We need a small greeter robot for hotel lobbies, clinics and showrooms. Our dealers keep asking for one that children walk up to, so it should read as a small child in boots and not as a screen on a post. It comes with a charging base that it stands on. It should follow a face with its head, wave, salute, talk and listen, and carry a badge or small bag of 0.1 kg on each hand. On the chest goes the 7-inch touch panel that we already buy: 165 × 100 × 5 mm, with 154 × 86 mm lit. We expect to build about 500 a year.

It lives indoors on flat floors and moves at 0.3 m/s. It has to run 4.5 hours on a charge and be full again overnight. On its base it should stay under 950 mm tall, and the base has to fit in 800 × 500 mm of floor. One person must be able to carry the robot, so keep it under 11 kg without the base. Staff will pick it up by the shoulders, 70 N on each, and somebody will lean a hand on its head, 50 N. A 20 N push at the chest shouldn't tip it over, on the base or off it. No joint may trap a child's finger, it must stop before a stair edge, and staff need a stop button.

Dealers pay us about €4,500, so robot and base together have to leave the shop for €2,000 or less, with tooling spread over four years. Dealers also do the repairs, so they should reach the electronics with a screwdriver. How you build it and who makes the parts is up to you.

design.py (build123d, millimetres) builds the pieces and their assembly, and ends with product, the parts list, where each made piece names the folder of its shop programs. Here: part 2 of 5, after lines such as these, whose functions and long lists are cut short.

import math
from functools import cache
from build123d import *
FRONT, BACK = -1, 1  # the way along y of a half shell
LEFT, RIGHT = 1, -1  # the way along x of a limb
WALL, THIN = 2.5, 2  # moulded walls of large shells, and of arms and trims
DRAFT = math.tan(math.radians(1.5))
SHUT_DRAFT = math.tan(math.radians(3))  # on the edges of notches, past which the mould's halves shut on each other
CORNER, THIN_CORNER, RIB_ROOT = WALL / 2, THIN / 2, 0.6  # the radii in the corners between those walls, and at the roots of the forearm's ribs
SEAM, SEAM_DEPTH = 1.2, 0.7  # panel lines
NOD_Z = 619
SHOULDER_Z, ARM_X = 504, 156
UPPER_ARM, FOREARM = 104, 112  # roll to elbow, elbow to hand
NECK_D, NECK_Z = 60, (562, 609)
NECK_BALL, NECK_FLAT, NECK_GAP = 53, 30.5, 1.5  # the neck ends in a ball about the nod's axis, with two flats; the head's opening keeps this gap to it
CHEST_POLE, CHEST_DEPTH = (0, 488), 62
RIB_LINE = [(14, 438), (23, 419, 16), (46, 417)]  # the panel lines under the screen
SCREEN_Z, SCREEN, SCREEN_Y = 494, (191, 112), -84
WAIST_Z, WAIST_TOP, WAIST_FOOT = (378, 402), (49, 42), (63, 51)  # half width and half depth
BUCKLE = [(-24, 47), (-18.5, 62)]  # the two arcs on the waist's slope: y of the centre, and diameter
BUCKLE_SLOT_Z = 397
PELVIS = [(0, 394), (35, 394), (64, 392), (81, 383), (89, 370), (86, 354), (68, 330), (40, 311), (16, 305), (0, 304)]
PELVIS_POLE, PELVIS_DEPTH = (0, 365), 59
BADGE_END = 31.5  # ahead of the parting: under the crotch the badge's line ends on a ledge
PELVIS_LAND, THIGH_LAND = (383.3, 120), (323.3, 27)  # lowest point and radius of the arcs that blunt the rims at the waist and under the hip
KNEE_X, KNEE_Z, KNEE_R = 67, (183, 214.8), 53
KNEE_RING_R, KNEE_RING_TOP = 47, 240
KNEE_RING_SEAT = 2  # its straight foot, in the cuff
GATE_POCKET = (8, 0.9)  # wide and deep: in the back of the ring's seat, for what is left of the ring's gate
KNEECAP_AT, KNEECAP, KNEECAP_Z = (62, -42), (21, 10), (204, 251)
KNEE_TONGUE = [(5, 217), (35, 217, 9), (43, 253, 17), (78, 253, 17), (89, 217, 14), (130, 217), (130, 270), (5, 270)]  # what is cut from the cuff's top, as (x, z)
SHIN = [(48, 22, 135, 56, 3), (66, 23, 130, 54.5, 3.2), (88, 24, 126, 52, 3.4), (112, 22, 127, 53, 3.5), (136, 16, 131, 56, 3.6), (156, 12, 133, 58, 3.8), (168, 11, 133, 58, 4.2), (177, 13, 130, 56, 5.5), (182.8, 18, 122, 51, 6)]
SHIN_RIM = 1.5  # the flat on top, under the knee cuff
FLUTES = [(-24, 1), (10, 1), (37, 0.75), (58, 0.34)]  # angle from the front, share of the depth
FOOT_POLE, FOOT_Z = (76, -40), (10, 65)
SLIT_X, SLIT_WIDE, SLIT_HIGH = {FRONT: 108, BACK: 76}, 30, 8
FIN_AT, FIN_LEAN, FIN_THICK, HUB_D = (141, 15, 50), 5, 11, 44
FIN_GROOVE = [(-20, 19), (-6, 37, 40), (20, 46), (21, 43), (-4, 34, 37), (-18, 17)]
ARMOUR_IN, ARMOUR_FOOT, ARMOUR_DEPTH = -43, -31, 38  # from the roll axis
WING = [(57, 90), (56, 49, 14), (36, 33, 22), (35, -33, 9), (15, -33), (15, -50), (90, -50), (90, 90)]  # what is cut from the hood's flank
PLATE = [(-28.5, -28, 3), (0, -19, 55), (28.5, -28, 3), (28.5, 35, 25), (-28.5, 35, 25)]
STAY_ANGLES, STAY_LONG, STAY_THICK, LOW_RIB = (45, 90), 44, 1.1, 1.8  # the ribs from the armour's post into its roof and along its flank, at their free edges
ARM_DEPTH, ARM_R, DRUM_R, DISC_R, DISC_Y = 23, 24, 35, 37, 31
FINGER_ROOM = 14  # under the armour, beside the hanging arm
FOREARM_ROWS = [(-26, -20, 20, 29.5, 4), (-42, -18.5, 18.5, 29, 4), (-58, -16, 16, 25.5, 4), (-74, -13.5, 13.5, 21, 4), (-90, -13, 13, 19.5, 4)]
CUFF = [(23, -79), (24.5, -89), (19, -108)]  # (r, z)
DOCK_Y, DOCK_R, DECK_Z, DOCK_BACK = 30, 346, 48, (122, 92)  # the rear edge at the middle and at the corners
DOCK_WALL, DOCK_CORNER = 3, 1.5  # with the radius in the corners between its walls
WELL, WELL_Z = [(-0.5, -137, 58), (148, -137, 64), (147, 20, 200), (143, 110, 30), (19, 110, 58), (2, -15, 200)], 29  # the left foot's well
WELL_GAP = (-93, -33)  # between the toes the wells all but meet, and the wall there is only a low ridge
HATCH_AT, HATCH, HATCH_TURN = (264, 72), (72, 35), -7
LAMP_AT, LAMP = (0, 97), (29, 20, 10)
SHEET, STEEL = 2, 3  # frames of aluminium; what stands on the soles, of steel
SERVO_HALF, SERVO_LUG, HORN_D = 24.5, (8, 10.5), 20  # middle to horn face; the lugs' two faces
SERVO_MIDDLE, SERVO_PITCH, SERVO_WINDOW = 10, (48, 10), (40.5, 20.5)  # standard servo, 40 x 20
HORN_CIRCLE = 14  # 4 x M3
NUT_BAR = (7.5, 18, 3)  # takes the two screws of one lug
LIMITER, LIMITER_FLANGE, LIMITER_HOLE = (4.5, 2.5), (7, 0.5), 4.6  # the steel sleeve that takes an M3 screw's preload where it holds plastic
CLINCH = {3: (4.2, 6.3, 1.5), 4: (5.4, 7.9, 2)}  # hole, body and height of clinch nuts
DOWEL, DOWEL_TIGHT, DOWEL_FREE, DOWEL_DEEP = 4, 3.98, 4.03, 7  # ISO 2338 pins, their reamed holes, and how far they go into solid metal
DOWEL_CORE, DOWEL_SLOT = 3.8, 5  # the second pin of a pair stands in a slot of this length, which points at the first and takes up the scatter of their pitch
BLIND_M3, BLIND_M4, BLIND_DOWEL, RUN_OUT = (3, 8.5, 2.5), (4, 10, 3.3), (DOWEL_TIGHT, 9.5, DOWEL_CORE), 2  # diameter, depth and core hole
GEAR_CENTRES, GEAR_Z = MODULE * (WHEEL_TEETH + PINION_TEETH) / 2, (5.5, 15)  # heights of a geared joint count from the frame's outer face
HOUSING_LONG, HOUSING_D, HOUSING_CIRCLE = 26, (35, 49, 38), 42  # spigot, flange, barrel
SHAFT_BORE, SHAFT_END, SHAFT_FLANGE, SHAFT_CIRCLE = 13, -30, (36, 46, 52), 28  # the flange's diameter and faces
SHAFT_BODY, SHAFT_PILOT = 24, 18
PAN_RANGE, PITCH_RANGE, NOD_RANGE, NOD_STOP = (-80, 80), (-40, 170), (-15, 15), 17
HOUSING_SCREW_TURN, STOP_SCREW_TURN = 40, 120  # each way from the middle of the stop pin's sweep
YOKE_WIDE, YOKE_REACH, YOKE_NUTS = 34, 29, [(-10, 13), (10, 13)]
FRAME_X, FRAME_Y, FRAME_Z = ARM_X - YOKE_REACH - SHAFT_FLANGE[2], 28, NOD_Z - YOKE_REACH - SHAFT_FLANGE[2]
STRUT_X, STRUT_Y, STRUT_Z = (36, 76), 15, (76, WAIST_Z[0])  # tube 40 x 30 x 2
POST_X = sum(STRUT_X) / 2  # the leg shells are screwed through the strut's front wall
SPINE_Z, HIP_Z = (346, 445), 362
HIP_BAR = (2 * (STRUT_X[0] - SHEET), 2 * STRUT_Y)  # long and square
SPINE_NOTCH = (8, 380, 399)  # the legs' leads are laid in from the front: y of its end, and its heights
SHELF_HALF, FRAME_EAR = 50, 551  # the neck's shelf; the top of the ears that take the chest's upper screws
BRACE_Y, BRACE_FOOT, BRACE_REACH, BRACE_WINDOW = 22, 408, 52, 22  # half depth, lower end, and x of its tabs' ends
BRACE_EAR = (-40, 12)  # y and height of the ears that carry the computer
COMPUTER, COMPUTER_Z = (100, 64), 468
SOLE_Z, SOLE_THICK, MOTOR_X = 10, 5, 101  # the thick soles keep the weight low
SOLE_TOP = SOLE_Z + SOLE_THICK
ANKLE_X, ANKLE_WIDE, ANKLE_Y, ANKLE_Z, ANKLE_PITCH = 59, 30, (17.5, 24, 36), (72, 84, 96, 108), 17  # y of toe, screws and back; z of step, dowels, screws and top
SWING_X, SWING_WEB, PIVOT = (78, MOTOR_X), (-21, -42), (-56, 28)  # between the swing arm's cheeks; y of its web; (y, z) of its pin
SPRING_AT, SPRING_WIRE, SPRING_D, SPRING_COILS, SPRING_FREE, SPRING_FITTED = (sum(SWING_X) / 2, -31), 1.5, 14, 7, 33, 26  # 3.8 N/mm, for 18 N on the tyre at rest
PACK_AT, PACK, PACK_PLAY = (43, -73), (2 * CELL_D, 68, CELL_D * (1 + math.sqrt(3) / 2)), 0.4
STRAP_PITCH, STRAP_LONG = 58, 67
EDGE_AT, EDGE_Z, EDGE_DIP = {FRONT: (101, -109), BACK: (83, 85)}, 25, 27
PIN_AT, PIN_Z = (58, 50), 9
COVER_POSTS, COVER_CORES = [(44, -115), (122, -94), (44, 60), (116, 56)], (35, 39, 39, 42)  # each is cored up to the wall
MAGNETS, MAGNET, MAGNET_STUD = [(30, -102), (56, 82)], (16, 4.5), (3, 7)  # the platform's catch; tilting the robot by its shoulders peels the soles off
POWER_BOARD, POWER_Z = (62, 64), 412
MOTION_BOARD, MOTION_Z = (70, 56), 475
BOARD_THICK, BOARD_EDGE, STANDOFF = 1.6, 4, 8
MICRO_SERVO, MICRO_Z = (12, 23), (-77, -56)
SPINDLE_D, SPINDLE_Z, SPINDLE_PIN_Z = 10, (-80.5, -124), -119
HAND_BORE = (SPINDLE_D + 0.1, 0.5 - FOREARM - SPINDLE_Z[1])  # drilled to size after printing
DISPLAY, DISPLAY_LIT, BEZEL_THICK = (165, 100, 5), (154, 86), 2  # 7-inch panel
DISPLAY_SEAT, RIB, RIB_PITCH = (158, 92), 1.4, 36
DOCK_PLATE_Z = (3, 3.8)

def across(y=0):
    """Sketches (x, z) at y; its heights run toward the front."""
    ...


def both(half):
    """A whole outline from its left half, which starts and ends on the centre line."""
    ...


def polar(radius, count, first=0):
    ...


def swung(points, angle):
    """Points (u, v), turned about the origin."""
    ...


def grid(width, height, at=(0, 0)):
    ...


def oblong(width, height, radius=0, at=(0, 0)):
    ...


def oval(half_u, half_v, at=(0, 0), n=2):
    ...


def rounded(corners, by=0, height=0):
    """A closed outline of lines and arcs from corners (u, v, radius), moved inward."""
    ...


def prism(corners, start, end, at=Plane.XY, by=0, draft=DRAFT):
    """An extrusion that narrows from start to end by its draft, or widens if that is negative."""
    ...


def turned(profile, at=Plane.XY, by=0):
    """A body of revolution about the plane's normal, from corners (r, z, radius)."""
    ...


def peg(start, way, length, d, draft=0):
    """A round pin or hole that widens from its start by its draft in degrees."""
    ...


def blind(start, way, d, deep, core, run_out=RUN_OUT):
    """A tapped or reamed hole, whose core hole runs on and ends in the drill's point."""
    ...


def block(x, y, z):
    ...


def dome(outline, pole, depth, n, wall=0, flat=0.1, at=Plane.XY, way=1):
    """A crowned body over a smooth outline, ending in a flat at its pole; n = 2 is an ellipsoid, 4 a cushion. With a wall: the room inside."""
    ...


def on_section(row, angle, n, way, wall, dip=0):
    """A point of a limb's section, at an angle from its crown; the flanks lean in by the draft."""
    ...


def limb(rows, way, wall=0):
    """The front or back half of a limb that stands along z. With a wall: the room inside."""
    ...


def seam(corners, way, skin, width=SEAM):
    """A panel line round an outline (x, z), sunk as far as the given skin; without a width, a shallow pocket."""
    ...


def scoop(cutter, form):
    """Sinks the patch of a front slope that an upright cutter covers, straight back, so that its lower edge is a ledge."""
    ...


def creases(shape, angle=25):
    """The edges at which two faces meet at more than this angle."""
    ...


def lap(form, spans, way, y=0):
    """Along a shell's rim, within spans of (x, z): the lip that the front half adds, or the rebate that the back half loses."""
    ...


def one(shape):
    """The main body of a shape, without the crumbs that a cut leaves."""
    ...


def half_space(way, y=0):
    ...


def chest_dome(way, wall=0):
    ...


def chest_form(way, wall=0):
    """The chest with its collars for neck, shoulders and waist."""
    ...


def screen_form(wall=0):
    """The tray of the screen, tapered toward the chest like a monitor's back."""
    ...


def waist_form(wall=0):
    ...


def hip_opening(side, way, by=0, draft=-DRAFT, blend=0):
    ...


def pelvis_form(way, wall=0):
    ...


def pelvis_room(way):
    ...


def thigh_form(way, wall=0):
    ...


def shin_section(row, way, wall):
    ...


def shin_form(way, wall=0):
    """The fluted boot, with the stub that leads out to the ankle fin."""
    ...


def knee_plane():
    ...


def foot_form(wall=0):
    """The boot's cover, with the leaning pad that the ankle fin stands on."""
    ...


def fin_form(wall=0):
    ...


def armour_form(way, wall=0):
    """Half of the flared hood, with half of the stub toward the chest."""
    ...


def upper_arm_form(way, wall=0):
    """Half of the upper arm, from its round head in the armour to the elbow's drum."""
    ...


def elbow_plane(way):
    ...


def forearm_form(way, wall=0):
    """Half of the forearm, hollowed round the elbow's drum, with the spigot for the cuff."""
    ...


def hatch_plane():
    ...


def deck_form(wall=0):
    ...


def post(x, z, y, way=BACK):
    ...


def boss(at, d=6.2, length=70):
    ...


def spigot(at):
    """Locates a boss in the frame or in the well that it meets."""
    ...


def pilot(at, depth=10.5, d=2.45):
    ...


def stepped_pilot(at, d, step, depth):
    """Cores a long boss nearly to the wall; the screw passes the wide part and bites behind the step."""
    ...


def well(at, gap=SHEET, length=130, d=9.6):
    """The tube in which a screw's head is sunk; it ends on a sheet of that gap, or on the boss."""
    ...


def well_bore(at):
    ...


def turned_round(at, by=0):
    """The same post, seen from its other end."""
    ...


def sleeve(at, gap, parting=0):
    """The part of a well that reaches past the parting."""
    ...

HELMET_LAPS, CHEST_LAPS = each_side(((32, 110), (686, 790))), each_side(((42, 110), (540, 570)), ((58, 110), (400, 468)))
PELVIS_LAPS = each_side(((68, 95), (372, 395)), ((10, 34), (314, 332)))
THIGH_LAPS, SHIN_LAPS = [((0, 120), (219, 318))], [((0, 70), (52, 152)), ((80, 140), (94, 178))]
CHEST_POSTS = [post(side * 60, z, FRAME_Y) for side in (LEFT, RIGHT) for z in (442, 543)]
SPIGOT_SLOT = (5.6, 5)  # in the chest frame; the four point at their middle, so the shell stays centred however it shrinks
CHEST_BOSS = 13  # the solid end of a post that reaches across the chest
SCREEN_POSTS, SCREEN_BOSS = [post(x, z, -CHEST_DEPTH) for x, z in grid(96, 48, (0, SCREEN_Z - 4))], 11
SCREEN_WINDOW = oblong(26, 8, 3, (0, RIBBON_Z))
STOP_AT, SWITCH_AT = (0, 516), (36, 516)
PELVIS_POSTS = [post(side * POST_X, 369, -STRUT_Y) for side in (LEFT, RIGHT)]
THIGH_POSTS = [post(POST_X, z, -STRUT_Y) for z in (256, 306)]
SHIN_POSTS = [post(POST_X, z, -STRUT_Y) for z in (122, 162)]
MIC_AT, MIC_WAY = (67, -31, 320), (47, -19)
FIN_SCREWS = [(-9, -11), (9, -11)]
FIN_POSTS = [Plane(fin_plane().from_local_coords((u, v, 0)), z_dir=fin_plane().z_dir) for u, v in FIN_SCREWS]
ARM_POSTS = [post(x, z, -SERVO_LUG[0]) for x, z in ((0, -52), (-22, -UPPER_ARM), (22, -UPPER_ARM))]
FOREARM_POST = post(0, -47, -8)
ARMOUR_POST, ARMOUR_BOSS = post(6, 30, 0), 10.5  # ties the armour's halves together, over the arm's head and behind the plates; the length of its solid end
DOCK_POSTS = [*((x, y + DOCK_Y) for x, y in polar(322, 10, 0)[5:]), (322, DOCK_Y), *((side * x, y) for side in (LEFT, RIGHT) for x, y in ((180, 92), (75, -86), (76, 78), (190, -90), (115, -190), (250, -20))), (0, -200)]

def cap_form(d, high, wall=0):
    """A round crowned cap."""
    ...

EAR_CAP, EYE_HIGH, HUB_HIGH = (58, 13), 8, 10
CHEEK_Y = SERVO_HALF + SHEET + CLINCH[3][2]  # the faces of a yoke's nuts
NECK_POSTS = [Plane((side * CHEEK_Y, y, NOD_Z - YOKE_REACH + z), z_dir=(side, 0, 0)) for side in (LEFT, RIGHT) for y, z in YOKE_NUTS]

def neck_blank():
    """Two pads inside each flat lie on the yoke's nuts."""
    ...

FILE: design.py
def make_neck_cover():
    """Turns with the yoke. Its ball fills the head's opening at every angle of the nod, so no finger gets in."""
    with BuildPart() as piece:
        add(neck_blank())
        add([peg(at.offset(-1).origin, at.z_dir, 5, LIMITER_HOLE) for at in NECK_POSTS], mode=Mode.SUBTRACT)
    return piece.part


# ---------------------------------------------------------------- trunk
def chest_holes():
    """For the neck cover and both shoulder shafts."""
    return [peg((0, 0, NECK_Z[0] + 1), (0, 0, 1), 12, NECK_D + 2 * NECK_GAP), *(peg((side * 95, 0, SHOULDER_Z), (side, 0, 0), 15, SHAFT_BODY + 4) for side in (LEFT, RIGHT))]


def make_chest_front():
    """Comes off as one unit with the screen; its posts are tubes, cored from behind the screen."""
    tubes = [turned_round(at) for at in CHEST_POSTS]
    buckle = [[(side * (c[0] + by), c[1] + by, *c[2:]) for by, run in ((0, RIB_LINE), (SEAM, RIB_LINE[::-1])) for c in run] for side in (LEFT, RIGHT)]
    with BuildPart() as piece:
        add(chest_form(FRONT))
        add(chest_form(FRONT, WALL) - [well(at, CHEST_BOSS) for at in tubes], mode=Mode.SUBTRACT)
        add([*(sleeve(at, CHEST_BOSS) for at in tubes), *(boss(at, length=CHEST_BOSS + 1) for at in CHEST_POSTS)])
        add([*map(spigot, CHEST_POSTS), *lap(chest_dome, CHEST_LAPS, FRONT)])
        add([*(well(at, CHEST_BOSS + WALL, d=6.2) for at in tubes), *(pilot(at, CHEST_BOSS) for at in CHEST_POSTS)], mode=Mode.SUBTRACT)
        add([*(peg(at.origin - at.z_dir, at.z_dir, 5, 3.2) for at in SCREEN_POSTS), *chest_holes(), prism(SCREEN_WINDOW, 50, 70, across(), draft=0)], mode=Mode.SUBTRACT)
        add([seam(line, FRONT, chest_dome(FRONT, SEAM_DEPTH), 0) for line in buckle], mode=Mode.SUBTRACT)
    return one(piece.part)


def make_chest_back():  # with the stop button, the main switch and vents
    with BuildPart() as piece:
        add(chest_form(BACK))
        add(chest_form(BACK, WALL) - [well(at) for at in CHEST_POSTS], mode=Mode.SUBTRACT)
        add([*map(well_bore, CHEST_POSTS), *chest_holes(), *lap(chest_dome, CHEST_LAPS, BACK)], mode=Mode.SUBTRACT)
        with BuildSketch(across(CHEST_DEPTH + 1)):
            with Locations(STOP_AT):
                Circle(8.1)  # 16 mm panel hole
            with Locations(SWITCH_AT):
                Rectangle(18.95, 12.7)
            with Locations((0, 474)), GridLocations(40, 7, 2, 6):
                SlotOverall(34, 3)
        extrude(amount=5, mode=Mode.SUBTRACT)
    return one(piece.part)


def make_screen_housing():
    """The display's rim lies on a closed rib, which takes the fingers' presses; cross ribs centre it and carry the bezel."""
    ledge, (wide, high), middle = -SCREEN_Y - BEZEL_THICK, SCREEN, (0, SCREEN_Z)
    cross = [oblong(12, RIB, 0, (side * (DISPLAY[0] / 2 + 6.4), SCREEN_Z + RIB_PITCH * k)) for side in (1, -1) for k in range(-1, 2)]
    cross += [oblong(RIB, 8, 0, (RIB_PITCH * k, SCREEN_Z + side * (DISPLAY[1] / 2 + 4.4))) for side in (1, -1) for k in range(-2, 3)]
    outer, inner = (prism(oblong(*DISPLAY_SEAT, 4, middle), ledge - DISPLAY[2], CHEST_DEPTH, across(), by, draft) for by, draft in ((0, -0.01), (RIB, 0.01)))
    ribs = [outer - inner, *(prism(rib, ledge, CHEST_DEPTH, across(), draft=-0.01) for rib in cross)]
    with BuildPart() as room:
        add(screen_form(WALL))
        fillet([e for e in creases(room.part) if (e @ 0.5).Y > SCREEN_Y], CORNER)
    with BuildPart() as piece:
        add(screen_form())
        add(room.part - [*ribs, *(boss(turned_round(at, SCREEN_BOSS), length=SCREEN_BOSS) for at in SCREEN_POSTS)], mode=Mode.SUBTRACT)
        add([prism(oblong(wide - 3.2, high - 3.2, 2.6, (0, SCREEN_Z)), ledge, ledge + 4, across(), draft=0), prism(SCREEN_WINDOW, 50, 70, across(), draft=0)], mode=Mode.SUBTRACT)
        add([pilot(at, SCREEN_BOSS - THIN) for at in SCREEN_POSTS], mode=Mode.SUBTRACT)
    return one(piece.part)


def make_screen_bezel():
    with BuildPart() as piece:
        with BuildSketch():
            RectangleRounded(SCREEN[0] - 3.6, SCREEN[1] - 3.6, 2.5)
            RectangleRounded(*DISPLAY_LIT, 0.5, mode=Mode.SUBTRACT)
        extrude(amount=BEZEL_THICK)
    return piece.part


@cache
def waist_blank():
    y = -WAIST_TOP[1]
    way = [(-STRUT_X[0] - 0.2, FRAME_Y + 0.2, 3), (STRUT_X[0] + 0.2, FRAME_Y + 0.2, 3), (STRUT_X[0] + 0.2, -STRUT_Y - 0.2), (22, -31, 6), (-22, -31, 6), (-STRUT_X[0] - 0.2, -STRUT_Y - 0.2)]
    with BuildPart() as room:
        add(waist_form(WALL))
        fillet(room.faces().sort_by(Axis.Z)[-1].edges(), CORNER)
    with BuildPart() as piece:
        add(waist_form())
        add(room.part, mode=Mode.SUBTRACT)
        add(prism(way, WAIST_Z[1] - WALL - 0.5, WAIST_Z[1] + 1, draft=0), mode=Mode.SUBTRACT)
        for middle, d in BUCKLE:
            outer, inner = (peg((0, middle, WAIST_Z[0] + 2), (0, 0, 1), 30, size, draft) for size, draft in ((d, 0.6), (d - 2 * SEAM, -0.6)))
            add(scoop(outer & half_space(FRONT), waist_form()) - inner, mode=Mode.SUBTRACT)
        add([seam(oblong(1.6, 10, 0.7, (x, BUCKLE_SLOT_Z)), FRONT, waist_form(SEAM_DEPTH), 0) & half_space(FRONT, y - 0.6) for x in (-4, 4)], mode=Mode.SUBTRACT)
    return one(piece.part)


def waist_half(way):
    """Stands on the struts' ends, clasped by the pelvis's rim. It leaves its mould upright, so the parting leans by the draft."""
    with BuildPart() as piece:
        add(waist_blank())
        split(bisect_by=Plane((0, 0, sum(WAIST_Z) / 2), z_dir=(0, way, way * DRAFT)))
    return one(piece.part)


def make_waist_front():
    """Comes out forward once the pelvis front is off, and bares the power board's lower screws."""
    return waist_half(FRONT)


def make_waist_back():
    return waist_half(BACK)


def pelvis_holes(way):
    """For the waist and both struts; in front of each, a notch passes a microphone's wires."""
    inner, outer = STRUT_X[0] - 1, STRUT_X[1] + 1
    struts = [prism([(side * x, z) for x, z in ((inner, 324), (outer, 324), (outer, 367), (inner, 356))], way * 2, -way * (STRUT_Y + 0.6), across(), -0.45, SHUT_DRAFT) for side in (LEFT, RIGHT)]
    notches = [prism(oblong(6, 18, 0, (side * MIC_WAY[0], 350)), 0, 3 - MIC_WAY[1], across(), -0.6, SHUT_DRAFT) for side in (LEFT, RIGHT) if way == FRONT]
    return [waist_form(-0.3), *struts, *notches]


def pelvis_land(way):
    z, r = PELVIS_LAND
    return peg((0, way * 30, z + r), (0, way, 0), 22, 2 * r, 1)


def twin_slots(x, z, pitch, long):
    return [oblong(2.4, long, 1.1, (x + side * pitch / 2, z)) for side in (LEFT, RIGHT)]


def make_pelvis_front():
    skin = dome(both(PELVIS), PELVIS_POLE, PELVIS_DEPTH, 2.5, SEAM_DEPTH, 0.2, across())
    badge = [(-18, 367, 7), (-12, 311, 3), (12, 311, 3), (18, 367, 7)]
    border = prism([(x, z - SEAM * (z < PELVIS_POLE[1]), r) for x, z, r in badge], BADGE_END, 120, across(), 0, 0) - prism(badge, 0, 121, across(), SEAM, 0)
    belt = [(-74, 385), (0, 368, 330), (74, 385), (74, 385 + SEAM), (0, 368 + SEAM, 330), (-74, 385 + SEAM)]
    with BuildPart() as piece:
        add(pelvis_form(FRONT))
        add(pelvis_room(FRONT) - [boss(at) for at in PELVIS_POSTS], mode=Mode.SUBTRACT)
        add([*map(spigot, PELVIS_POSTS), *lap(pelvis_form, PELVIS_LAPS, FRONT)])
        add([*(pilot(at, 15) for at in PELVIS_POSTS), *pelvis_holes(FRONT), pelvis_land(FRONT)], mode=Mode.SUBTRACT)
        add([border - skin, *(seam(line, FRONT, skin, 0) for line in (belt, *twin_slots(0, 348, 15, 14)))], mode=Mode.SUBTRACT)
    return one(piece.part)


def make_pelvis_back():
    with BuildPart() as piece:
        add(pelvis_form(BACK))
        add(pelvis_room(BACK) - [well(at) for at in PELVIS_POSTS], mode=Mode.SUBTRACT)
        add([*pelvis_holes(BACK), pelvis_land(BACK)], mode=Mode.SUBTRACT)
        add([sleeve(at, SHEET) for at in PELVIS_POSTS])
        add([*map(well_bore, PELVIS_POSTS), *lap(pelvis_form, PELVIS_LAPS, BACK)], mode=Mode.SUBTRACT)
    return one(piece.part)


# ---------------------------------------------------------------- legs; the left ones are drawn, the right ones mirrored
# The robot rolls on its feet: waist, hips, knees and ankles are styled covers over rigid struts, with no joints
def mirrored(left):
    with BuildPart() as piece:
        add(left)
        mirror(about=Plane.YZ, mode=Mode.REPLACE)
    return piece.part


def thigh_land(way):
    z, r = THIGH_LAND
    return peg((20, -way, z + r), (1, 0, 0), 14, 2 * r)


@cache
def make_left_thigh_front():
    panel, skin = [(41, 222), (76, 222), (60, 338, 11), (37, 338, 10)], thigh_form(FRONT, SEAM_DEPTH)
    mic = Plane(MIC_AT, z_dir=(0, 1, 0))
    with BuildPart() as piece:
        add(thigh_form(FRONT))
        add(thigh_form(FRONT, WALL) - [*map(boss, THIGH_POSTS), boss(mic, 9)], mode=Mode.SUBTRACT)
        add(hip_opening(LEFT, FRONT, 0.4, DRAFT / 2), mode=Mode.INTERSECT)
        add([*map(spigot, THIGH_POSTS), *lap(thigh_form, THIGH_LAPS, FRONT)])
        add([*(pilot(at, 13) for at in THIGH_POSTS), turned([(0, 1), (3.1, 1), (3.05, -3), (1.5, -3), (1.5, -15), (0, -15)], mic), thigh_land(FRONT)], mode=Mode.SUBTRACT)
        add([seam(panel, FRONT, skin), *(seam(slot, FRONT, skin, 0) for slot in twin_slots(49, 322, 6, 10))], mode=Mode.SUBTRACT)
    return one(piece.part)


@cache
def make_left_thigh_back():
    with BuildPart() as piece:
        add(thigh_form(BACK))
        add(thigh_form(BACK, WALL) - [well(at) for at in THIGH_POSTS], mode=Mode.SUBTRACT)
        add(hip_opening(LEFT, BACK, 0.4, DRAFT / 2), mode=Mode.INTERSECT)
        add([sleeve(at, SHEET) for at in THIGH_POSTS])
        add([*map(well_bore, THIGH_POSTS), thigh_land(BACK), *lap(thigh_form, THIGH_LAPS, BACK)], mode=Mode.SUBTRACT)
    return one(piece.part)


def pack_notch():
    """In the shin's lower edge, under the foot's cover"""
    return prism(oblong(22, 14, 3, (PACK_AT[0], SHIN[0][0])), 24, 60, across(), draft=-DRAFT)


def shin_mouth(way):
    """Trims the shin's upper rim, where the wall leans in, to an upright land"""
    z, x0, x1, depth, dip = SHIN[-1]
    outline = shin_section((z - 2 * WALL, x0 + SHIN_RIM, x1 - SHIN_RIM, depth - SHIN_RIM, dip), way, WALL)
    return Solid.extrude(Face(outline), (0, 0, 2 * WALL + 0.4))


@cache
def make_left_shin_front():
    with BuildPart() as piece:
        add(shin_form(FRONT))
        add(shin_form(FRONT, WALL) - [boss(at) for at in SHIN_POSTS], mode=Mode.SUBTRACT)
        add([*map(spigot, SHIN_POSTS), *lap(shin_form, SHIN_LAPS, FRONT)])
        add([stepped_pilot(at, 3.4, 12, depth) for at, depth in zip(SHIN_POSTS, (30, 35))], mode=Mode.SUBTRACT)
        add([pack_notch(), shin_mouth(FRONT)], mode=Mode.SUBTRACT)
        for angle, share in FLUTES[:3]:  # a V where two flutes part at the top
            x, _, z = on_section(SHIN[-2], angle, 2.3, FRONT, 0, share * SHIN[-2][4])
            add(seam([(x, z - 2), (x + 11, z + 10), (x - 11, z + 10)], FRONT, shin_form(FRONT, SEAM_DEPTH), 0), mode=Mode.SUBTRACT)
    return one(piece.part)


@cache
def make_left_shin_back():
    with BuildPart() as piece:
        add(shin_form(BACK))
        add(shin_form(BACK, WALL) - [well(at) for at in SHIN_POSTS], mode=Mode.SUBTRACT)
        add([sleeve(at, SHEET) for at in SHIN_POSTS])
        add([*map(well_bore, SHIN_POSTS), shin_mouth(BACK), *lap(shin_form, SHIN_LAPS, BACK)], mode=Mode.SUBTRACT)
    return one(piece.part)


def kneecap(by=0):
    (x, y), (low, high), floor, r = KNEECAP_AT, KNEECAP_Z, KNEE_Z[1], KNEE_R - by
    cap = dome(oval(*KNEECAP, KNEECAP_AT), (x, y - 4), high - low, 4, by, 0.3, Plane.XY.offset(low))
    return cap & turned([(0, floor - 1), (r - 2, floor - 1), (r - 2, floor - 9), (r - 0.1, floor - 9), (r - 0.7, high + 4), (0, high + 4)], knee_plane())


@cache
def make_left_knee_cuff():
    """Its floor is keyed on the strut and lies between shin and thigh."""
    r, ring, (z0, floor), top, (wide, deep) = KNEE_R, KNEE_RING_R + 0.15, KNEE_Z, KNEECAP_Z[1] + 4, GATE_POCKET
    wall = [(r - 2, z0), (r + 0.5, z0), (r, floor - 5, 8), (r - 2.7, floor + 2, 8), (r - 3.2, top), (0, top), (0, floor - WALL), (r - 4.5, floor - WALL, WALL), (r - WALL, floor - 6, WALL)]
    with BuildPart() as piece:
        add(turned(wall, knee_plane()))
        add([prism(KNEE_TONGUE, 0, 60, across(), draft=0), block((0, 130), (-1, 60), (KNEE_TONGUE[0][1], 270))], mode=Mode.SUBTRACT)
        add(kneecap())
        add([prism(slot, KNEE_RING_R, 60, across(), draft=0) - kneecap(0.2) for slot in twin_slots(KNEECAP_AT[0], 233, 11, 17)], mode=Mode.SUBTRACT)  # shallow enough to strip from the mould
        add(turned([(0, floor), (ring, floor, CORNER), (ring + 0.5, floor + 48), (0, floor + 48)], knee_plane()), mode=Mode.SUBTRACT)
        add(prism(oblong(wide, 4, CORNER, (KNEE_X, ring + deep - 2)), floor + 0.3, floor + 4, draft=-DRAFT), mode=Mode.SUBTRACT)
        add(prism(oblong(STRUT_X[1] - STRUT_X[0] + 0.4, 2 * STRUT_Y + 0.4, 0.5, (POST_X, 0)), floor - 4, floor + 1, draft=0), mode=Mode.SUBTRACT)
    return one(piece.part)


def make_knee_ring():
    r, high = KNEE_RING_R, KNEE_RING_TOP - KNEE_Z[1]
    with BuildPart() as piece:
        add(turned([(r - WALL - 0.3, 0), (r, 0, CORNER), (r, KNEE_RING_SEAT), (r - 0.3, high + 3), (r - WALL, high + 3)]))
        split(bisect_by=Plane((0, 0, high - 2), z_dir=(0, 0.08, 1)), keep=Keep.BOTTOM)  # the rim falls toward the back
    return piece.part


def shin_hole():
    z, x0, x1, depth, dip = SHIN[0]
    halves = [shin_section((z - 2, x0 - 0.6, x1 + 0.6, depth + 0.6, dip), way, 0) for way in (FRONT, BACK)]
    return Solid.extrude(Face(Wire([e for half in halves for e in half.edges() if e.geom_type != GeomType.LINE])), (0, 0, 30))


def edge_windows():
    """Notches in the rim at toe and heel, through which the edge and obstacle sensors look."""
    return [prism(oblong(SLIT_WIDE, 24, 0, (SLIT_X[way], y + way * 14)), FOOT_Z[0] - 1, FOOT_Z[0] + SLIT_HIGH, draft=0.1) for way, (_, y) in EDGE_AT.items()]


@cache
def foot_cover_blank():
    posts = [Plane((x, y, SOLE_TOP), z_dir=(0, 0, -1)) for x, y in COVER_POSTS]
    ribs = [prism(oblong(14, 5, 0, (FIN_AT[0] - 1, at.origin.Y)), 34, 47, draft=-0.01) for at in FIN_POSTS]
    with BuildPart() as piece:
        add(foot_form())
        add(foot_form(WALL) - [*(boss(at, 7) for at in posts), *ribs], mode=Mode.SUBTRACT)
        add([shin_hole(), *edge_windows(), *(stepped_pilot(at, 4, 18, depth) for at, depth in zip(posts, COVER_CORES))], mode=Mode.SUBTRACT)
    return one(piece.part)


FIN_PILOT = (2.3, 11)  # drilled after moulding


@cache
def make_left_foot_cover():
    with BuildPart() as piece:
        add(foot_cover_blank())
        add([peg(at.origin + at.z_dir, -at.z_dir, FIN_PILOT[1] + 1, FIN_PILOT[0]) for at in FIN_POSTS], mode=Mode.SUBTRACT)
    return one(piece.part)


def fin_wells(d, start):
    return [peg((u, v, start), (0, 0, 1), FIN_THICK + 2, d, 1) for u, v in FIN_SCREWS]


@cache
def make_left_ankle_fin():
    with BuildPart() as piece:
        add(fin_form())
        add(fin_form(THIN) - fin_wells(9.6, 0), mode=Mode.SUBTRACT)
        add([*fin_wells(6.2, 2.5), *fin_wells(3.2, -1), peg((0, 0, 5), (0, 0, 1), 10, 6.2)], mode=Mode.SUBTRACT)
        add(prism(FIN_GROOVE, 3, FIN_THICK + 1, draft=0) - fin_form(SEAM_DEPTH), mode=Mode.SUBTRACT)
    return one(piece.part)


def make_ankle_hub():
    with BuildPart() as piece:
        add(cap_form(HUB_D, HUB_HIGH))
        add(cap_form(HUB_D, HUB_HIGH, THIN), mode=Mode.SUBTRACT)
        add(turned([(1.6, -3), (2.95, -3), (3.05, HUB_HIGH - 1.2), (1.5, HUB_HIGH - 1.2)]))
    return piece.part


def make_right_thigh_front():
    return mirrored(make_left_thigh_front())


def make_right_thigh_back():
    return mirrored(make_left_thigh_back())


def make_right_shin_front():
    return mirrored(make_left_shin_front())


def make_right_shin_back():
    return mirrored(make_left_shin_back())


def make_right_knee_cuff():
    return mirrored(make_left_knee_cuff())


def make_right_foot_cover():
    return mirrored(make_left_foot_cover())


def make_right_ankle_fin():
    return mirrored(make_left_ankle_fin())


# ---------------------------------------------------------------- arms; both sides take the same pieces
PLATE_Y = ARMOUR_DEPTH - 1  # the seat of the armour's plates
GATE_HOLE = 5  # in that seat, for what is left of the plate's gate


def armour_wells(way, d, start):
    return [peg((reach - YOKE_REACH, way * (CHEEK_Y + start), z), (0, way, 0), 20, d, 1) for z, reach in YOKE_NUTS]


def arm_way(way):
    """The opening in the armour's floor; the arm never closes on a finger at its edge."""
    return prism(oblong(110, 14, 0, (55 - ARM_R - FINGER_ROOM, ARMOUR_FOOT)), way * 2, -way * (ARM_DEPTH + 2.5), across(), -0.7, SHUT_DRAFT)


def wing(way):
    return prism(WING, way * 3, -way * 45, across(), draft=-DRAFT / 2)

def armour_ribs(way):
    """The robot is lifted under its wings. From the post two ribs stay the roof, and two low ones pass over the horn's screws to the wells"""
    x, _, z = ARMOUR_POST.origin
    to_wells = [(reach - YOKE_REACH - x, height - z) for height, reach in YOKE_NUTS]
    ribs = [(angle, STAY_LONG, STAY_THICK, 0) for angle in STAY_ANGLES] + [(math.degrees(math.atan2(v, u)), math.hypot(u, v), LOW_RIB, CHEEK_Y + 1) for u, v in to_wells]
    return [Pos(x, 0, z) * Rot(0, -angle, 0) * prism(oblong(long, thick, 0, (long / 2, 0)), -way * edge, -way * ARMOUR_DEPTH, across(), draft=-0.009) for angle, long, thick, edge in ribs]


def armour(way):
    """The post is a tube in each half, cored from behind the plate."""
    at, wells = ARMOUR_POST, way == BACK
    tube = [well(at, 0)] if wells else [boss(at), well(turned_round(at), ARMOUR_BOSS)]
    with BuildPart() as piece:
        add(armour_form(way))
        add(armour_form(way, WALL) - [*armour_wells(way, 11, 0), *tube, *armour_ribs(way)], mode=Mode.SUBTRACT)
        if wells:
            add(well_bore(at), mode=Mode.SUBTRACT)
        else:
            add(spigot(at))
            add([pilot(at, ARMOUR_BOSS), well(turned_round(at), ARMOUR_BOSS + THIN, d=6.2)], mode=Mode.SUBTRACT)
        add([wing(way), arm_way(way)], mode=Mode.SUBTRACT)
        add(prism(PLATE, -way * PLATE_Y, -way * (PLATE_Y + 3), across(), -0.3, 0), mode=Mode.SUBTRACT)
        add(peg((0, way * ARMOUR_DEPTH, 0), (0, -way, 0), 2 * WALL, GATE_HOLE), mode=Mode.SUBTRACT)
        add([*armour_wells(way, LIMITER_FLANGE[0] + 0.4, LIMITER[1]), *armour_wells(way, LIMITER_HOLE, -1)], mode=Mode.SUBTRACT)
    return one(piece.part)


def make_armour_a():
    """In front on the left arm, behind on the right."""
    return armour(FRONT)


def make_armour_b():
    return armour(BACK)


def make_armour_plate():
    with BuildPart() as piece:
        add(Solid.make_loft([rounded(PLATE, by, z) for z, by in ((0, 0), (1.5, 0.1), (2.6, 1.4))], ruled=True))
        add([prism(slot, 2.1, 3, draft=0) for slot in twin_slots(0, 22, 10, 10)], mode=Mode.SUBTRACT)
    return piece.part


ARM_SLOT, ELBOW_SLOT_END = 2.8, 26  # in each half; above the elbow's axis, which clears the wrist's lead beyond the full bend
ELBOW_STOP, ELBOW_LUG, ELBOW_LUG_R = 5, (12, 8, 3.5), 25  # so many degrees past straight, a lug in each of the forearm's discs meets a pin in the drum
ELBOW_PIN, ELBOW_PIN_DEEP = (DOWEL, 12), 8.5  # pressed in until its chamfer meets the socket's shoulder; the disc shuts it in
SOCKET_BOSS, SOCKET_CORED, SOCKET_REAMED = 7.4, (8.8, 3.5), (DOWEL_TIGHT, 8.2, DOWEL_CORE, 0.5)  # cored small, then drilled and reamed


def pin_socket(side, way):
    """The mouth of a socket in the drum's face, looking out. Both arms share the halves, and each has its pins on its outer side."""
    (x, z), = swung([((ELBOW_LUG[0] + DOWEL) / 2, -ELBOW_LUG_R)], ELBOW_STOP)
    return post(side * x, z - UPPER_ARM, way * ARM_DEPTH, way)


def arm_slots():
    """Ways for the cable at roll and elbow, along the parting."""
    roll, elbow = (block((-40, 40), (-ARM_SLOT, ARM_SLOT), z) for z in ((-7, 30), (-UPPER_ARM - 40, ELBOW_SLOT_END - UPPER_ARM)))
    return [roll, elbow - peg((0, -5, -UPPER_ARM), (0, 1, 0), 10, 2 * DRUM_R - 12)]


def upper_arm_blank(way):
    shield, wells = [(-14, -38, 1), (-6, -60, 5), (6, -60, 5), (14, -38, 1)], way == BACK
    sockets = [pin_socket(side, way) for side in (LEFT, RIGHT)]
    with BuildPart() as piece:
        add(upper_arm_form(way))
        add(upper_arm_form(way, THIN) - [*((well if wells else boss)(at) for at in ARM_POSTS), *(boss(turned_round(at, SOCKET_CORED[0] + THIN), SOCKET_BOSS) for at in sockets)], mode=Mode.SUBTRACT)
        add([sleeve(at, SHEET) if wells else spigot(at) for at in ARM_POSTS])
        add([(well_bore if wells else pilot)(at) for at in ARM_POSTS], mode=Mode.SUBTRACT)
        add([pilot(at, *SOCKET_CORED) for at in sockets], mode=Mode.SUBTRACT)
        add([*(peg((0, way * 18, z), (0, way, 0), 8, HORN_D + 2) for z in (0, -UPPER_ARM)), *arm_slots()], mode=Mode.SUBTRACT)
        if not wells:
            skin = half_space(-way, way * (ARM_DEPTH - SEAM_DEPTH))
            add([seam(shield, way, skin), *(seam(slot, way, skin, 0) for slot in twin_slots(0, -47, 7, 10))], mode=Mode.SUBTRACT)
    return one(piece.part)


def upper_arm(way):
    sockets = [pin_socket(side, way) for side in (LEFT, RIGHT)]
    with BuildPart() as piece:
        add(upper_arm_blank(way))
        add([blind(at.origin, -at.z_dir, *SOCKET_REAMED) for at in sockets], mode=Mode.SUBTRACT)
    return one(piece.part)


def make_upper_arm_front():
    return upper_arm(FRONT)


def make_upper_arm_back():
    return upper_arm(BACK)


CAP_R, CAP_Y, SPIGOT_D = 30, 29.5, 16
DISC_FLOOR = CAP_Y - THIN  # of the hollow in the disc's inner face


def wrist_holes():
    """The spindle's bearing, and the cable's way in from the drum."""
    return [peg((0, 0, -84), (0, 0, -1), 20, SPINDLE_D + 0.3), *(peg((side * 9, 0, -30), (0, 0, -1), 11, 4.5) for side in (LEFT, RIGHT))]


def elbow_lug(way):
    """Three low ribs in the disc's hollow: a face for the pin on either side, and a tie between them."""
    long, wide, high = ELBOW_LUG
    ribs = [oblong(long - RIB, RIB, 0, (0, -ELBOW_LUG_R)), *(oblong(RIB, wide, 0, (side * (long - RIB) / 2, -ELBOW_LUG_R)) for side in (LEFT, RIGHT))]
    return [prism(rib, -way * DISC_FLOOR, -way * (DISC_FLOOR - high), across(), draft=0.009) for rib in ribs]


def forearm(way):
    """The disc is screwed to a horn of the elbow's servo; four ribs make the pocket of the wrist's servo, with more end play than the spindle has."""
    h, (low, high), (wide, long) = SERVO_HALF, MICRO_Z, MICRO_SERVO
    disc = [(0, h), (13, h), (14.5, DISC_FLOOR, THIN_CORNER), (DISC_R - 2.4, DISC_FLOOR, THIN_CORNER), (DISC_R - 2, h), (DISC_R, h), (DISC_R - 0.3, DISC_Y, 2), (CAP_R + 0.3, DISC_Y), (CAP_R + 0.2, CAP_Y), (12, CAP_Y), (11.5, h + LIMITER[1]), (0, h + LIMITER[1])]
    ribs = [prism(oblong(40, RIB, 0, (0, z)), 0, -way * 30, across(), draft=-0.009) for z in (low - 1.2, low + 5, high - 5, high + 1.2)]
    reach = wide / 2 if way == FRONT else long - wide / 2
    pocket = [prism(oblong(wide + 0.5, high - low - 4, 0, (0, (low + high) / 2)), way, -way * (reach + 0.1), across(), draft=0.009), peg((0, 0, low - 3), (0, 0, 1), 4, wide + 0.4)]
    pocket += [prism(oblong(22, 4, 0, (0, high + 1)), way, -way * 10, across())] if way == BACK else []
    shield = [(-11.5, -40, 1), (-7, -64, 25), (0, -75, 3.5), (7, -64, 25), (11.5, -40, 1)]
    with BuildPart() as piece:
        add(forearm_form(way))
        add(forearm_form(way, THIN) - [well(FOREARM_POST, 0) if way == BACK else boss(FOREARM_POST), *(rib - pocket for rib in ribs)], mode=Mode.SUBTRACT)
        fillet([e for e in creases(piece.part) if FOREARM_ROWS[-1][0] + 1 < (e @ 0.5).Z < high + 3 and e.length > 2 * long and abs((e @ 0.5).X) < 1], RIB_ROOT)
        add(peg((0, 0, FOREARM_ROWS[-1][0] + 1), (0, 0, -1), 11, SPIGOT_D) & half_space(way))
        add(turned(disc, elbow_plane(way)))
        add(elbow_lug(way))
        fillet(piece.edges(Select.LAST).filter_by(GeomType.LINE).group_by(Axis((0, 0, 0), (0, way, 0)))[-1], RIB_ROOT)
        add(sleeve(FOREARM_POST, 0) if way == BACK else spigot(FOREARM_POST))
        add([well_bore(FOREARM_POST) if way == BACK else pilot(FOREARM_POST, 15), *wrist_holes()], mode=Mode.SUBTRACT)
        add([peg((x, way * (h - 1), z), (0, way, 0), 5, LIMITER_HOLE) for x, z in polar(HORN_CIRCLE / 2, 4, 45)], mode=Mode.SUBTRACT)
        if way == FRONT:
            skin = limb(FOREARM_ROWS, way, SEAM_DEPTH)
            add([seam(shield, way, skin), seam(oblong(6, 1.6, 0.7, (0, -78)), way, skin, 0)], mode=Mode.SUBTRACT)
    return one(piece.part)


def make_forearm_front():
    return forearm(FRONT)


def make_forearm_back():
    return forearm(BACK)


def make_elbow_cap():
    with BuildPart() as piece:
        add(turned([(0, 0), (CAP_R, 0), (CAP_R - 0.15, 3.4, 1.5), (0, 3.4)]))
    return piece.part


def make_cuff():
    """Its socket holds the forearm's halves together, and the wrist ring keeps it on."""
    top, mid, (r, low) = CUFF
    s, bore = SPIGOT_D / 2 + 0.1, SPINDLE_D / 2 + 0.4
    profile = [(top[0] - 1.3, top[1]), top, mid, (mid[0] - 0.1, mid[1] - SEAM), (mid[0] - 0.1 - SEAM_DEPTH, mid[1] - SEAM), (r, low, 2), (bore, low), (bore, low + THIN), (s - 0.1, low + THIN, THIN_CORNER), (s, -100.2), (s + 0.1, -90.6), (s + 1.6, -90.6), (s + 1.9, low + THIN, THIN_CORNER), (r - 1.6, low + THIN, THIN_CORNER), (top[0] - 1.5, mid[1] - 2)]
    with BuildPart() as piece:
        add(turned(profile))
    return piece.part


def phalanx(a, b, wide, thick):
    """One rounded segment of a finger, wide across y."""
    way = (Vector(b) - Vector(a)).normalized()
    flat = Vector(0, 1, 0) if abs(way.Y) < 0.01 else way.cross(Vector(0, 1, 0)).cross(way).normalized()
    bar = Solid.make_box(wide, thick, math.dist(a, b) + 5, Plane(Vector(a) - way * 2.5 - flat * wide / 2 - way.cross(flat) * thick / 2, x_dir=flat, z_dir=way))
    return bar.fillet(2.8, bar.edges())


PALM, FINGER_Y = [(0, 20, 40), (-14, 20, 47), (-37, 16, 47)], (-17, -5.7, 5.7, 17)  # the palm's rows are (z, thick, wide)


def hand(fingers, thumb):  # the hands only gesture, or carry a badge or bag that is hung on them; the finger links are fixed in their pose
    """Drawn from the wrist; fingers are (x, z) from knuckle to tip."""
    palm, skin = (Solid.make_loft([rounded(oblong(thick, wide, 5), by, z) for z, thick, wide in PALM], ruled=True) for by in (0, SEAM_DEPTH))
    with BuildPart() as piece:
        add(palm)
        add(block((-SEAM / 2, SEAM / 2), (-30, 30), (PALM[-1][0], 0)) - skin, mode=Mode.SUBTRACT)  # the line between palm and back
        for y, joints in zip(FINGER_Y, fingers):
            add([phalanx((a[0], y, a[1]), (b[0], y, b[1]), 10.4 - 0.5 * k, 10.4 - 0.7 * k) for k, (a, b) in enumerate(zip(joints, joints[1:]))])
        add([phalanx(a, b, 12 - k, 12 - k) for k, (a, b) in enumerate(zip(thumb, thumb[1:]))])
        add(peg((0, 0, 1), (0, 0, -1), 1 + HAND_BORE[1], HAND_BORE[0]), mode=Mode.SUBTRACT)
        add([peg((0, y, SPINDLE_PIN_Z + FOREARM), (0, 1, 0), 30, d) for y, d in ((0, LIMITER_HOLE), (SPINDLE_D / 2 + LIMITER[1], LIMITER_FLANGE[0] + 0.6))], mode=Mode.SUBTRACT)
    return one(piece.part)


def make_flat_hand():
    fingers = [[(0, -35), (0, -35 - long * 0.42), (0, -35 - long * 0.74), (-1, -35 - long)] for long in (37, 41, 38, 30)]
    with BuildPart() as piece:
        add(hand(fingers, [(0, -21, -8), (0, -32, -20), (0, -33, -43)]))
        add(turned([(0, -7), (10, -7, 1.5), (10, 7, 1.5), (0, 7)], Plane((0, -22, -12), z_dir=(1, 0, 0))))  # the thumb's knuckle
        for y, (*_, (_, tip)) in zip(FINGER_Y, fingers):  # the tips are bevelled on the palm's side
            add(prism([(-3, tip - 3), (6, tip - 3), (6, tip + 7)], -5.5, 5.5, across(y), draft=0), mode=Mode.SUBTRACT)
    return one(piece.part)


MIKE_AT, MIKE_D = (-18, -34, -30), (19, 11)  # the ball's centre in the hand; ball and handle


def make_curled_hand():
    fingers = [[(3, -35), (1, -43), (-13, -45.5), tip] for tip in ((-26, -41), (-35, -37), (-36, -37), (-30, -40))]
    x, _, z = MIKE_AT
    with BuildPart() as piece:
        add(hand(fingers, [(3, -23, -13), (-13, -27, -13), (-24, -26, -17)]))
        add(prism([(0, z + 9), (x - 8.5, z + 9, 8), (x - 8.5, z - 12), (-12, z - 15), (0, z - 13)], FINGER_Y[0], FINGER_Y[-1], across(), draft=0))  # the grip round the handle
        add(peg((x, -30, z), (0, 1, 0), 60, MIKE_D[1] + 0.2), mode=Mode.SUBTRACT)
    return one(piece.part)


def make_microphone():
    """A dummy; the robot listens through the capsules in its thighs."""
    ball, handle = MIKE_D
    with BuildPart() as piece:
        Sphere(ball / 2)
        add(peg((0, 0, 0), (0, 0, -1), 56, handle))
        with BuildSketch(Plane.XY.offset(ball / 2 - 3.5)):
            with Locations((0, 0), *polar(2.6, 6), *polar(4.5, 6, 30), *polar(5.2, 6)):
                Circle(0.8)
        extrude(amount=5, mode=Mode.SUBTRACT)
    return piece.part


# ---------------------------------------------------------------- platform
JACK_Z, JACK_HOLE = 20, 8.2
LAMP_SCREWS = [(-9.5, 1), (9.5, 1)]


def jack_plane():
    slope = 2 / (DECK_Z + 3.5)
    return Plane((0, DOCK_BACK[0] + 2 - slope * (JACK_Z + 5), JACK_Z), z_dir=(0, 1, slope))


@cache
def deck_blank():
    posts = [Plane((x, y, DOCK_PLATE_Z[1]), z_dir=(0, 0, -1)) for x, y in DOCK_POSTS]
    ribs = [oblong(1.5, 420, 0, (x, -120)) for x in (-210, 210)] + [oblong(700, 1.5, 0, (0, -180))]
    with BuildPart() as piece:
        add(deck_form())
        add(deck_form(DOCK_WALL) - [*map(boss, posts), *(prism(rib, DECK_Z - 16, DECK_Z, draft=-0.012) for rib in ribs)], mode=Mode.SUBTRACT)
        add([pilot(at, 15) for at in posts], mode=Mode.SUBTRACT)
        add(prism(oblong(8, WELL_GAP[1] - WELL_GAP[0], 0, (0, sum(WELL_GAP) / 2)), WELL_Z + THIN, DECK_Z + 1, draft=-2 * DRAFT), mode=Mode.SUBTRACT)
        add(prism(oblong(HATCH[0] - 8, HATCH[1] - 8, 2), -8, 1, hatch_plane(), draft=0), mode=Mode.SUBTRACT)
        with BuildSketch(Plane.XY.offset(WELL_Z - 4)):
            with Locations(*((side * PIN_AT[0], PIN_AT[1]) for side in (LEFT, RIGHT))):
                Circle(2.2)
            with Locations(*((side * x, y) for side in (LEFT, RIGHT) for x, y in MAGNETS)):
                Circle(1.7)
            with Locations(LAMP_AT), Locations(*LAMP_SCREWS):
                Circle(1.7)
            with Locations(LAMP_AT), Locations((0, -2)):
                Circle(2.5)
        extrude(amount=25, mode=Mode.SUBTRACT)
    return one(piece.part)


def make_platform_deck():
    at = jack_plane()
    with BuildPart() as piece:
        add(deck_blank())
        add(peg(at.origin + at.z_dir, -at.z_dir, 6, JACK_HOLE), mode=Mode.SUBTRACT)  # for the supply jack
    return one(piece.part)


def make_platform_bottom():
    gap = DOCK_WALL + 0.5
    r, y = DOCK_R - gap, DOCK_BACK[1] + 2 - gap
    x = math.sqrt(r ** 2 - (y - DOCK_Y) ** 2)
    with BuildPart() as piece:
        with BuildSketch():
            with BuildLine():
                ThreePointArc((-x, y), (0, DOCK_Y - r), (x, y))
                ThreePointArc((x, y), (0, DOCK_BACK[0] + 1 - gap), (-x, y))
            make_face()
            with Locations(*DOCK_POSTS):
                Circle(1.7, mode=Mode.SUBTRACT)
        extrude(amount=DOCK_PLATE_Z[1] - DOCK_PLATE_Z[0])
    return piece.part


def make_hatch():
    with BuildPart() as piece:
        with BuildSketch():
            RectangleRounded(*HATCH, 2.5)
        extrude(amount=THIN)
    return piece.part


LAMP_WINDOW = (14, 12, 4)  # wide, deep from the front, high
HOOD_R, HOOD_CHAMFER, HOOD_TAP = 7, 2, (7.6, 6)


def make_lamp_hood():
    wide, deep, high = LAMP
    with BuildPart() as piece:
        with BuildSketch():
            RectangleRounded(wide, deep, HOOD_R)
        extrude(amount=high)
        chamfer(piece.edges().group_by(Axis.Z)[-1], HOOD_CHAMFER)
        with BuildSketch():
            with Locations((0, -deep / 2)):
                RectangleRounded(LAMP_WINDOW[0], 2 * LAMP_WINDOW[1], 2.5)
        extrude(amount=LAMP_WINDOW[2], mode=Mode.SUBTRACT)
        add([turned([(0, 0), (1.5, 0), (1.5, HOOD_TAP[1]), (1.25, HOOD_TAP[1]), (1.25, HOOD_TAP[0]), (0, HOOD_TAP[0] + 0.75)], Plane((x, y, 0))) for x, y in LAMP_SCREWS], mode=Mode.SUBTRACT)
    return piece.part


PAD_HEAD, PAD_STUD = (16, 3), (4, 12)


def make_contact_pad():
    (d, high), (m, long) = PAD_HEAD, PAD_STUD
    with BuildPart() as piece:
        add(turned([(0, -long), (m / 2 - 0.5, -long), (m / 2, 0.5 - long), (m / 2, -1.5), (m / 2 - 0.5, -1.5), (m / 2 - 0.5, 0), (d / 2, 0), (d / 2, high - 0.5), (d / 2 - 0.5, high), (0, high)]))
    return piece.part


# ---------------------------------------------------------------- frames, all
SERVO_HOLES, SERVO_ENDS = grid(*SERVO_PITCH, (SERVO_MIDDLE, 0)), [(SERVO_MIDDLE + way * SERVO_PITCH[0] / 2, 0) for way in (-1, 1)]
HORN_HOLES, SHAFT_HOLES = (polar(d / 2, 4, 45) for d in (HORN_CIRCLE, SHAFT_CIRCLE))
HOUSING_SCREWS, STOP_SCREWS = ([spot for way in (-1, 1) for spot in swung([(0, -HOUSING_CIRCLE / 2)], way * turn)] for turn in (HOUSING_SCREW_TURN, STOP_SCREW_TURN))
HOUSING_HOLES = HOUSING_SCREWS + STOP_SCREWS
HIP_BOLTS, HIP_DOWELS, SPINE_BOLTS = grid(16, 20, (0, HIP_Z)), [(0, HIP_Z - 10), (0, HIP_Z + 10)], grid(40, 18, (0, 426))
BRACE_BOLTS, SHELF_BOLTS = grid(20, 22, (3, 426)), [(44, -15), (44, 15)]  # (y, z) into the spine's flange, and (x, y) through the shelf
ANKLE_DOWELS, ANKLE_BOLTS, SOLE_BOLTS = ([(side * ANKLE_PITCH / 2, v) for side in (LEFT, RIGHT)] for v in (*ANKLE_Z[1:3], ANKLE_Y[1]))  # in an ankle bracket
SOLE_DOWELS = [(0, ANKLE_Y[1])]
PIVOT_BOLTS, PIVOT_DOWELS = [(0, -8), (0, 8)], [(-7, 8), (7, 8)]  # in the pivot block
STRUT_SLOTS = [Plane((ANKLE_X + ANKLE_DOWELS[1][0], way * STRUT_Y, ANKLE_DOWELS[1][1]), x_dir=(1, 0, 0), z_dir=(0, way, 0)) for way in (FRONT, BACK)]
SOLE_SLOT = Plane((SPRING_AT[0] + PIVOT_DOWELS[1][0], PIVOT[0] + PIVOT_DOWELS[1][1], SOLE_THICK))
MOTOR_OFFSET = 7  # the gearbox's centre above its shaft
MOTOR_HOLES = [(x, y + MOTOR_OFFSET) for x, y in polar(15.5, 6) if y > -1]
STRAP_HOLES = [(PACK_AT[0] + side * STRAP_PITCH / 2, PACK_AT[1]) for side in (LEFT, RIGHT)]
CLINCH_HOLE, STANDOFF_HOLE = CLINCH[4][0], 4.2
POWER_HOLES, MOTION_HOLES, COMPUTER_HOLES = (grid(w - 2 * BOARD_EDGE, h - 2 * BOARD_EDGE) for w, h in (POWER_BOARD, MOTION_BOARD, COMPUTER))

# The geared joints: neck, left shoulder, right shoulder. z points out of the frame, and the servo lies toward -y.
GEARED = [Plane((0, 0, FRAME_Z)), *(Plane((side * FRAME_X, 0, SHOULDER_Z), x_dir=(0, side, 0), z_dir=(side, 0, 0)) for side in (LEFT, RIGHT))]
HOUSINGS = [Plane(at.location * Rot(0, 0, way * sum(ends) / 2)) for at, way, ends in zip(GEARED, (1, -1, 1), (PAN_RANGE, PITCH_RANGE, PITCH_RANGE))]
GEARED_SERVOS = [Plane(at.location * Pos(0, -GEAR_CENTRES, -SHEET - SERVO_LUG[1]) * Rot(0, 0, turn)) for at, turn in zip(GEARED, (0, 180, 0))]
NOD_SERVO = Plane((0, 0, NOD_Z), x_dir=(0, 0, 1), z_dir=(1, 0, 0))
ARM_SERVOS = [Plane((0, 0, z), x_dir=(0, 0, way), z_dir=(0, -1, 0)) for z, way in ((0, -1), (-UPPER_ARM, 1))]  # roll and elbow, in the upper arm


def bent(path, t, start, end, at):
    """Sheet of thickness t along a path, bent to an inside radius of t, and drawn out from start to end."""
    points, sides = [Vector(*p) for p in path], ([], [])
    ways = [(q - p).normalized() for p, q in zip(points, points[1:])]
    for p, a, b in zip(points, [ways[0], *ways], [*ways, ways[-1]]):
        normal, turn = Vector(-a.Y - b.Y, a.X + b.X) / (1 + a.dot(b)), a.cross(b).Z
        for side, corners in zip((1, -1), sides):
            q = p + normal * (side * t / 2)
            corners.append((q.X, q.Y, 0 if a is b else t if side * turn > 0 else 2 * t))
    return prism(sides[0] + sides[1][::-1], start, end, at, draft=0)


def holes(at, spots, d, reach=3):
    """Holes through the sheet that lies at this plane."""
    return [peg(at.from_local_coords((u, v, -reach)), at.z_dir, 2 * reach, d) for u, v in spots]


def slot_hole(at, thick, size=(DOWEL_SLOT, DOWEL_FREE)):
    """Along the plane's x, through the wall that lies under it."""
    return Solid.extrude(at * SlotOverall(*size, mode=Mode.PRIVATE).face(), at.z_dir * -thick)


def servo_seat(at):
    """The window and four holes for a servo whose lugs lie on a sheet."""
    lugs = at.offset(SERVO_LUG[0] + 1)
    return [prism(oblong(*SERVO_WINDOW, 0.5, (SERVO_MIDDLE, 0)), -5, 5, lugs, draft=0), *holes(lugs, SERVO_HOLES, 3.4, 5)]


def make_nut_bar():
    """Lies against the servo's end, so it needs no spanner."""
    with BuildPart() as piece:
        with BuildSketch():
            RectangleRounded(*NUT_BAR[:2], 2)
            with GridLocations(0, SERVO_PITCH[1], 1, 2):
                Circle(1.5, mode=Mode.SUBTRACT)
        extrude(amount=NUT_BAR[2])
    return piece.part


def make_chest_frame():
    x, y, z, h = FRAME_X - SHEET / 2, FRAME_Y + SHEET / 2, FRAME_Z - SHEET / 2, SHELF_HALF
    edge, top = FRAME_X - 3 * SHEET, FRAME_Z - 3 * SHEET
    web = [(0, 409), (30, 409, 4), (30, 432), (edge, 432, 6), (edge, FRAME_EAR, 5), (h + 3, FRAME_EAR, 5), (h + 3, top, 1), (0, top)]
    middle = sum((at.origin for at in CHEST_POSTS), Vector()) / len(CHEST_POSTS)
    slots = [slot_hole(Plane(at.origin, x_dir=at.origin - middle, z_dir=-at.z_dir), SHEET, SPIGOT_SLOT) for at in CHEST_POSTS]
    with BuildPart() as piece:
        add(prism([*web[1:-1], *((-c[0], *c[1:]) for c in web[-2:0:-1])], 0, -SHEET, across(FRAME_Y), draft=0))
        add(bent([(-x, -42), (-x, y), (x, y), (x, -42)], SHEET, 450, 530, Plane.XY))
        add(bent([(-52, z), (y, z), (y, top - 5)], SHEET, -h, h, Plane.YZ))
        for at, servo in zip(HOUSINGS, GEARED_SERVOS):
            add([*holes(at, [(0, 0)], HOUSING_D[0] + 0.2), *holes(at, HOUSING_HOLES, 3.4), *servo_seat(servo)], mode=Mode.SUBTRACT)
        back = across(FRAME_Y)
        add([*slots, *holes(back, SPINE_BOLTS, 4.5)], mode=Mode.SUBTRACT)
        add(holes(back, [(u, v + MOTION_Z) for u, v in MOTION_HOLES], STANDOFF_HOLE), mode=Mode.SUBTRACT)
        add(holes(Plane.XY.offset(z), [(side * u, v) for side in (LEFT, RIGHT) for u, v in SHELF_BOLTS], 4.5), mode=Mode.SUBTRACT)
    return piece.part


@cache
def make_left_chest_brace():
    """Carries the spine's flange on up to the neck's shelf, beside its bearing. The windows clear the servo's idler horn and pass the arm's lead."""
    h, y, (front, high), top = SHEET / 2, BRACE_Y, BRACE_EAR, FRAME_Z - 1.5 * SHEET
    x, standoffs = STRUT_X[0] + h, [(u, v + COMPUTER_Z) for u, v in COMPUTER_HOLES if u > 0]
    with BuildPart() as piece:
        add(prism([(-STRUT_Y, BRACE_FOOT, 4), (y, BRACE_FOOT, 4), (y, top - 5), (-y, top - 5), (-y, BRACE_FOOT + 20, 10)], x - h, x + h, Plane.YZ, draft=0))
        add(bent([(x, top - 6), (x, top), (BRACE_REACH, top)], SHEET, -y, y, across()))
        add([bent([(x, 1 - y), (x, front + h), (BRACE_REACH, front + h)], SHEET, z - high / 2, z + high / 2, Plane.XY) for _, z in standoffs])
        add(holes(Plane.YZ.offset(x), [(0, SHOULDER_Z), (0, SHOULDER_Z - GEAR_CENTRES)], BRACE_WINDOW), mode=Mode.SUBTRACT)
        add([*holes(Plane.YZ.offset(x), BRACE_BOLTS, 4.5), *holes(Plane.XY.offset(top), SHELF_BOLTS, CLINCH_HOLE), *holes(across(front), standoffs, STANDOFF_HOLE)], mode=Mode.SUBTRACT)
    return piece.part


def make_right_chest_brace():
    return mirrored(make_left_chest_brace())


def make_spine():
    x, y, back, (end, low, high) = STRUT_X[0] - SHEET / 2, FRAME_Y - SHEET / 2, across(FRAME_Y), SPINE_NOTCH
    with BuildPart() as piece:
        add(bent([(-x, -STRUT_Y), (-x, y), (x, y), (x, -STRUT_Y)], SHEET, *SPINE_Z, Plane.XY))
        add(prism([(-STRUT_Y - 1, low), (end, low, 6), (end, high, 6), (-STRUT_Y - 1, high)], -STRUT_X[1], STRUT_X[1], Plane.YZ, draft=0), mode=Mode.SUBTRACT)
        for side in (LEFT, RIGHT):
            flange = Plane.YZ.offset(side * x)
            add([*holes(flange, HIP_BOLTS + HIP_DOWELS, 4.5), *holes(flange, BRACE_BOLTS, CLINCH_HOLE)], mode=Mode.SUBTRACT)
        add([*holes(back, SPINE_BOLTS, CLINCH_HOLE), *holes(back, [(u, v + POWER_Z) for u, v in POWER_HOLES], STANDOFF_HOLE)], mode=Mode.SUBTRACT)
    return piece.part


def make_hip_bar():
    """Ties the two struts together through the spine's flanges; its dowels keep them parallel."""
    long, square = HIP_BAR
    with BuildPart() as piece:
        Box(long, square, square)
        for spots, size in ((HIP_BOLTS, BLIND_M4), (HIP_DOWELS, BLIND_DOWEL)):
            add([blind((side * long / 2, y, z - HIP_Z), (-side, 0, 0), *size) for side in (LEFT, RIGHT) for y, z in spots], mode=Mode.SUBTRACT)
    return piece.part
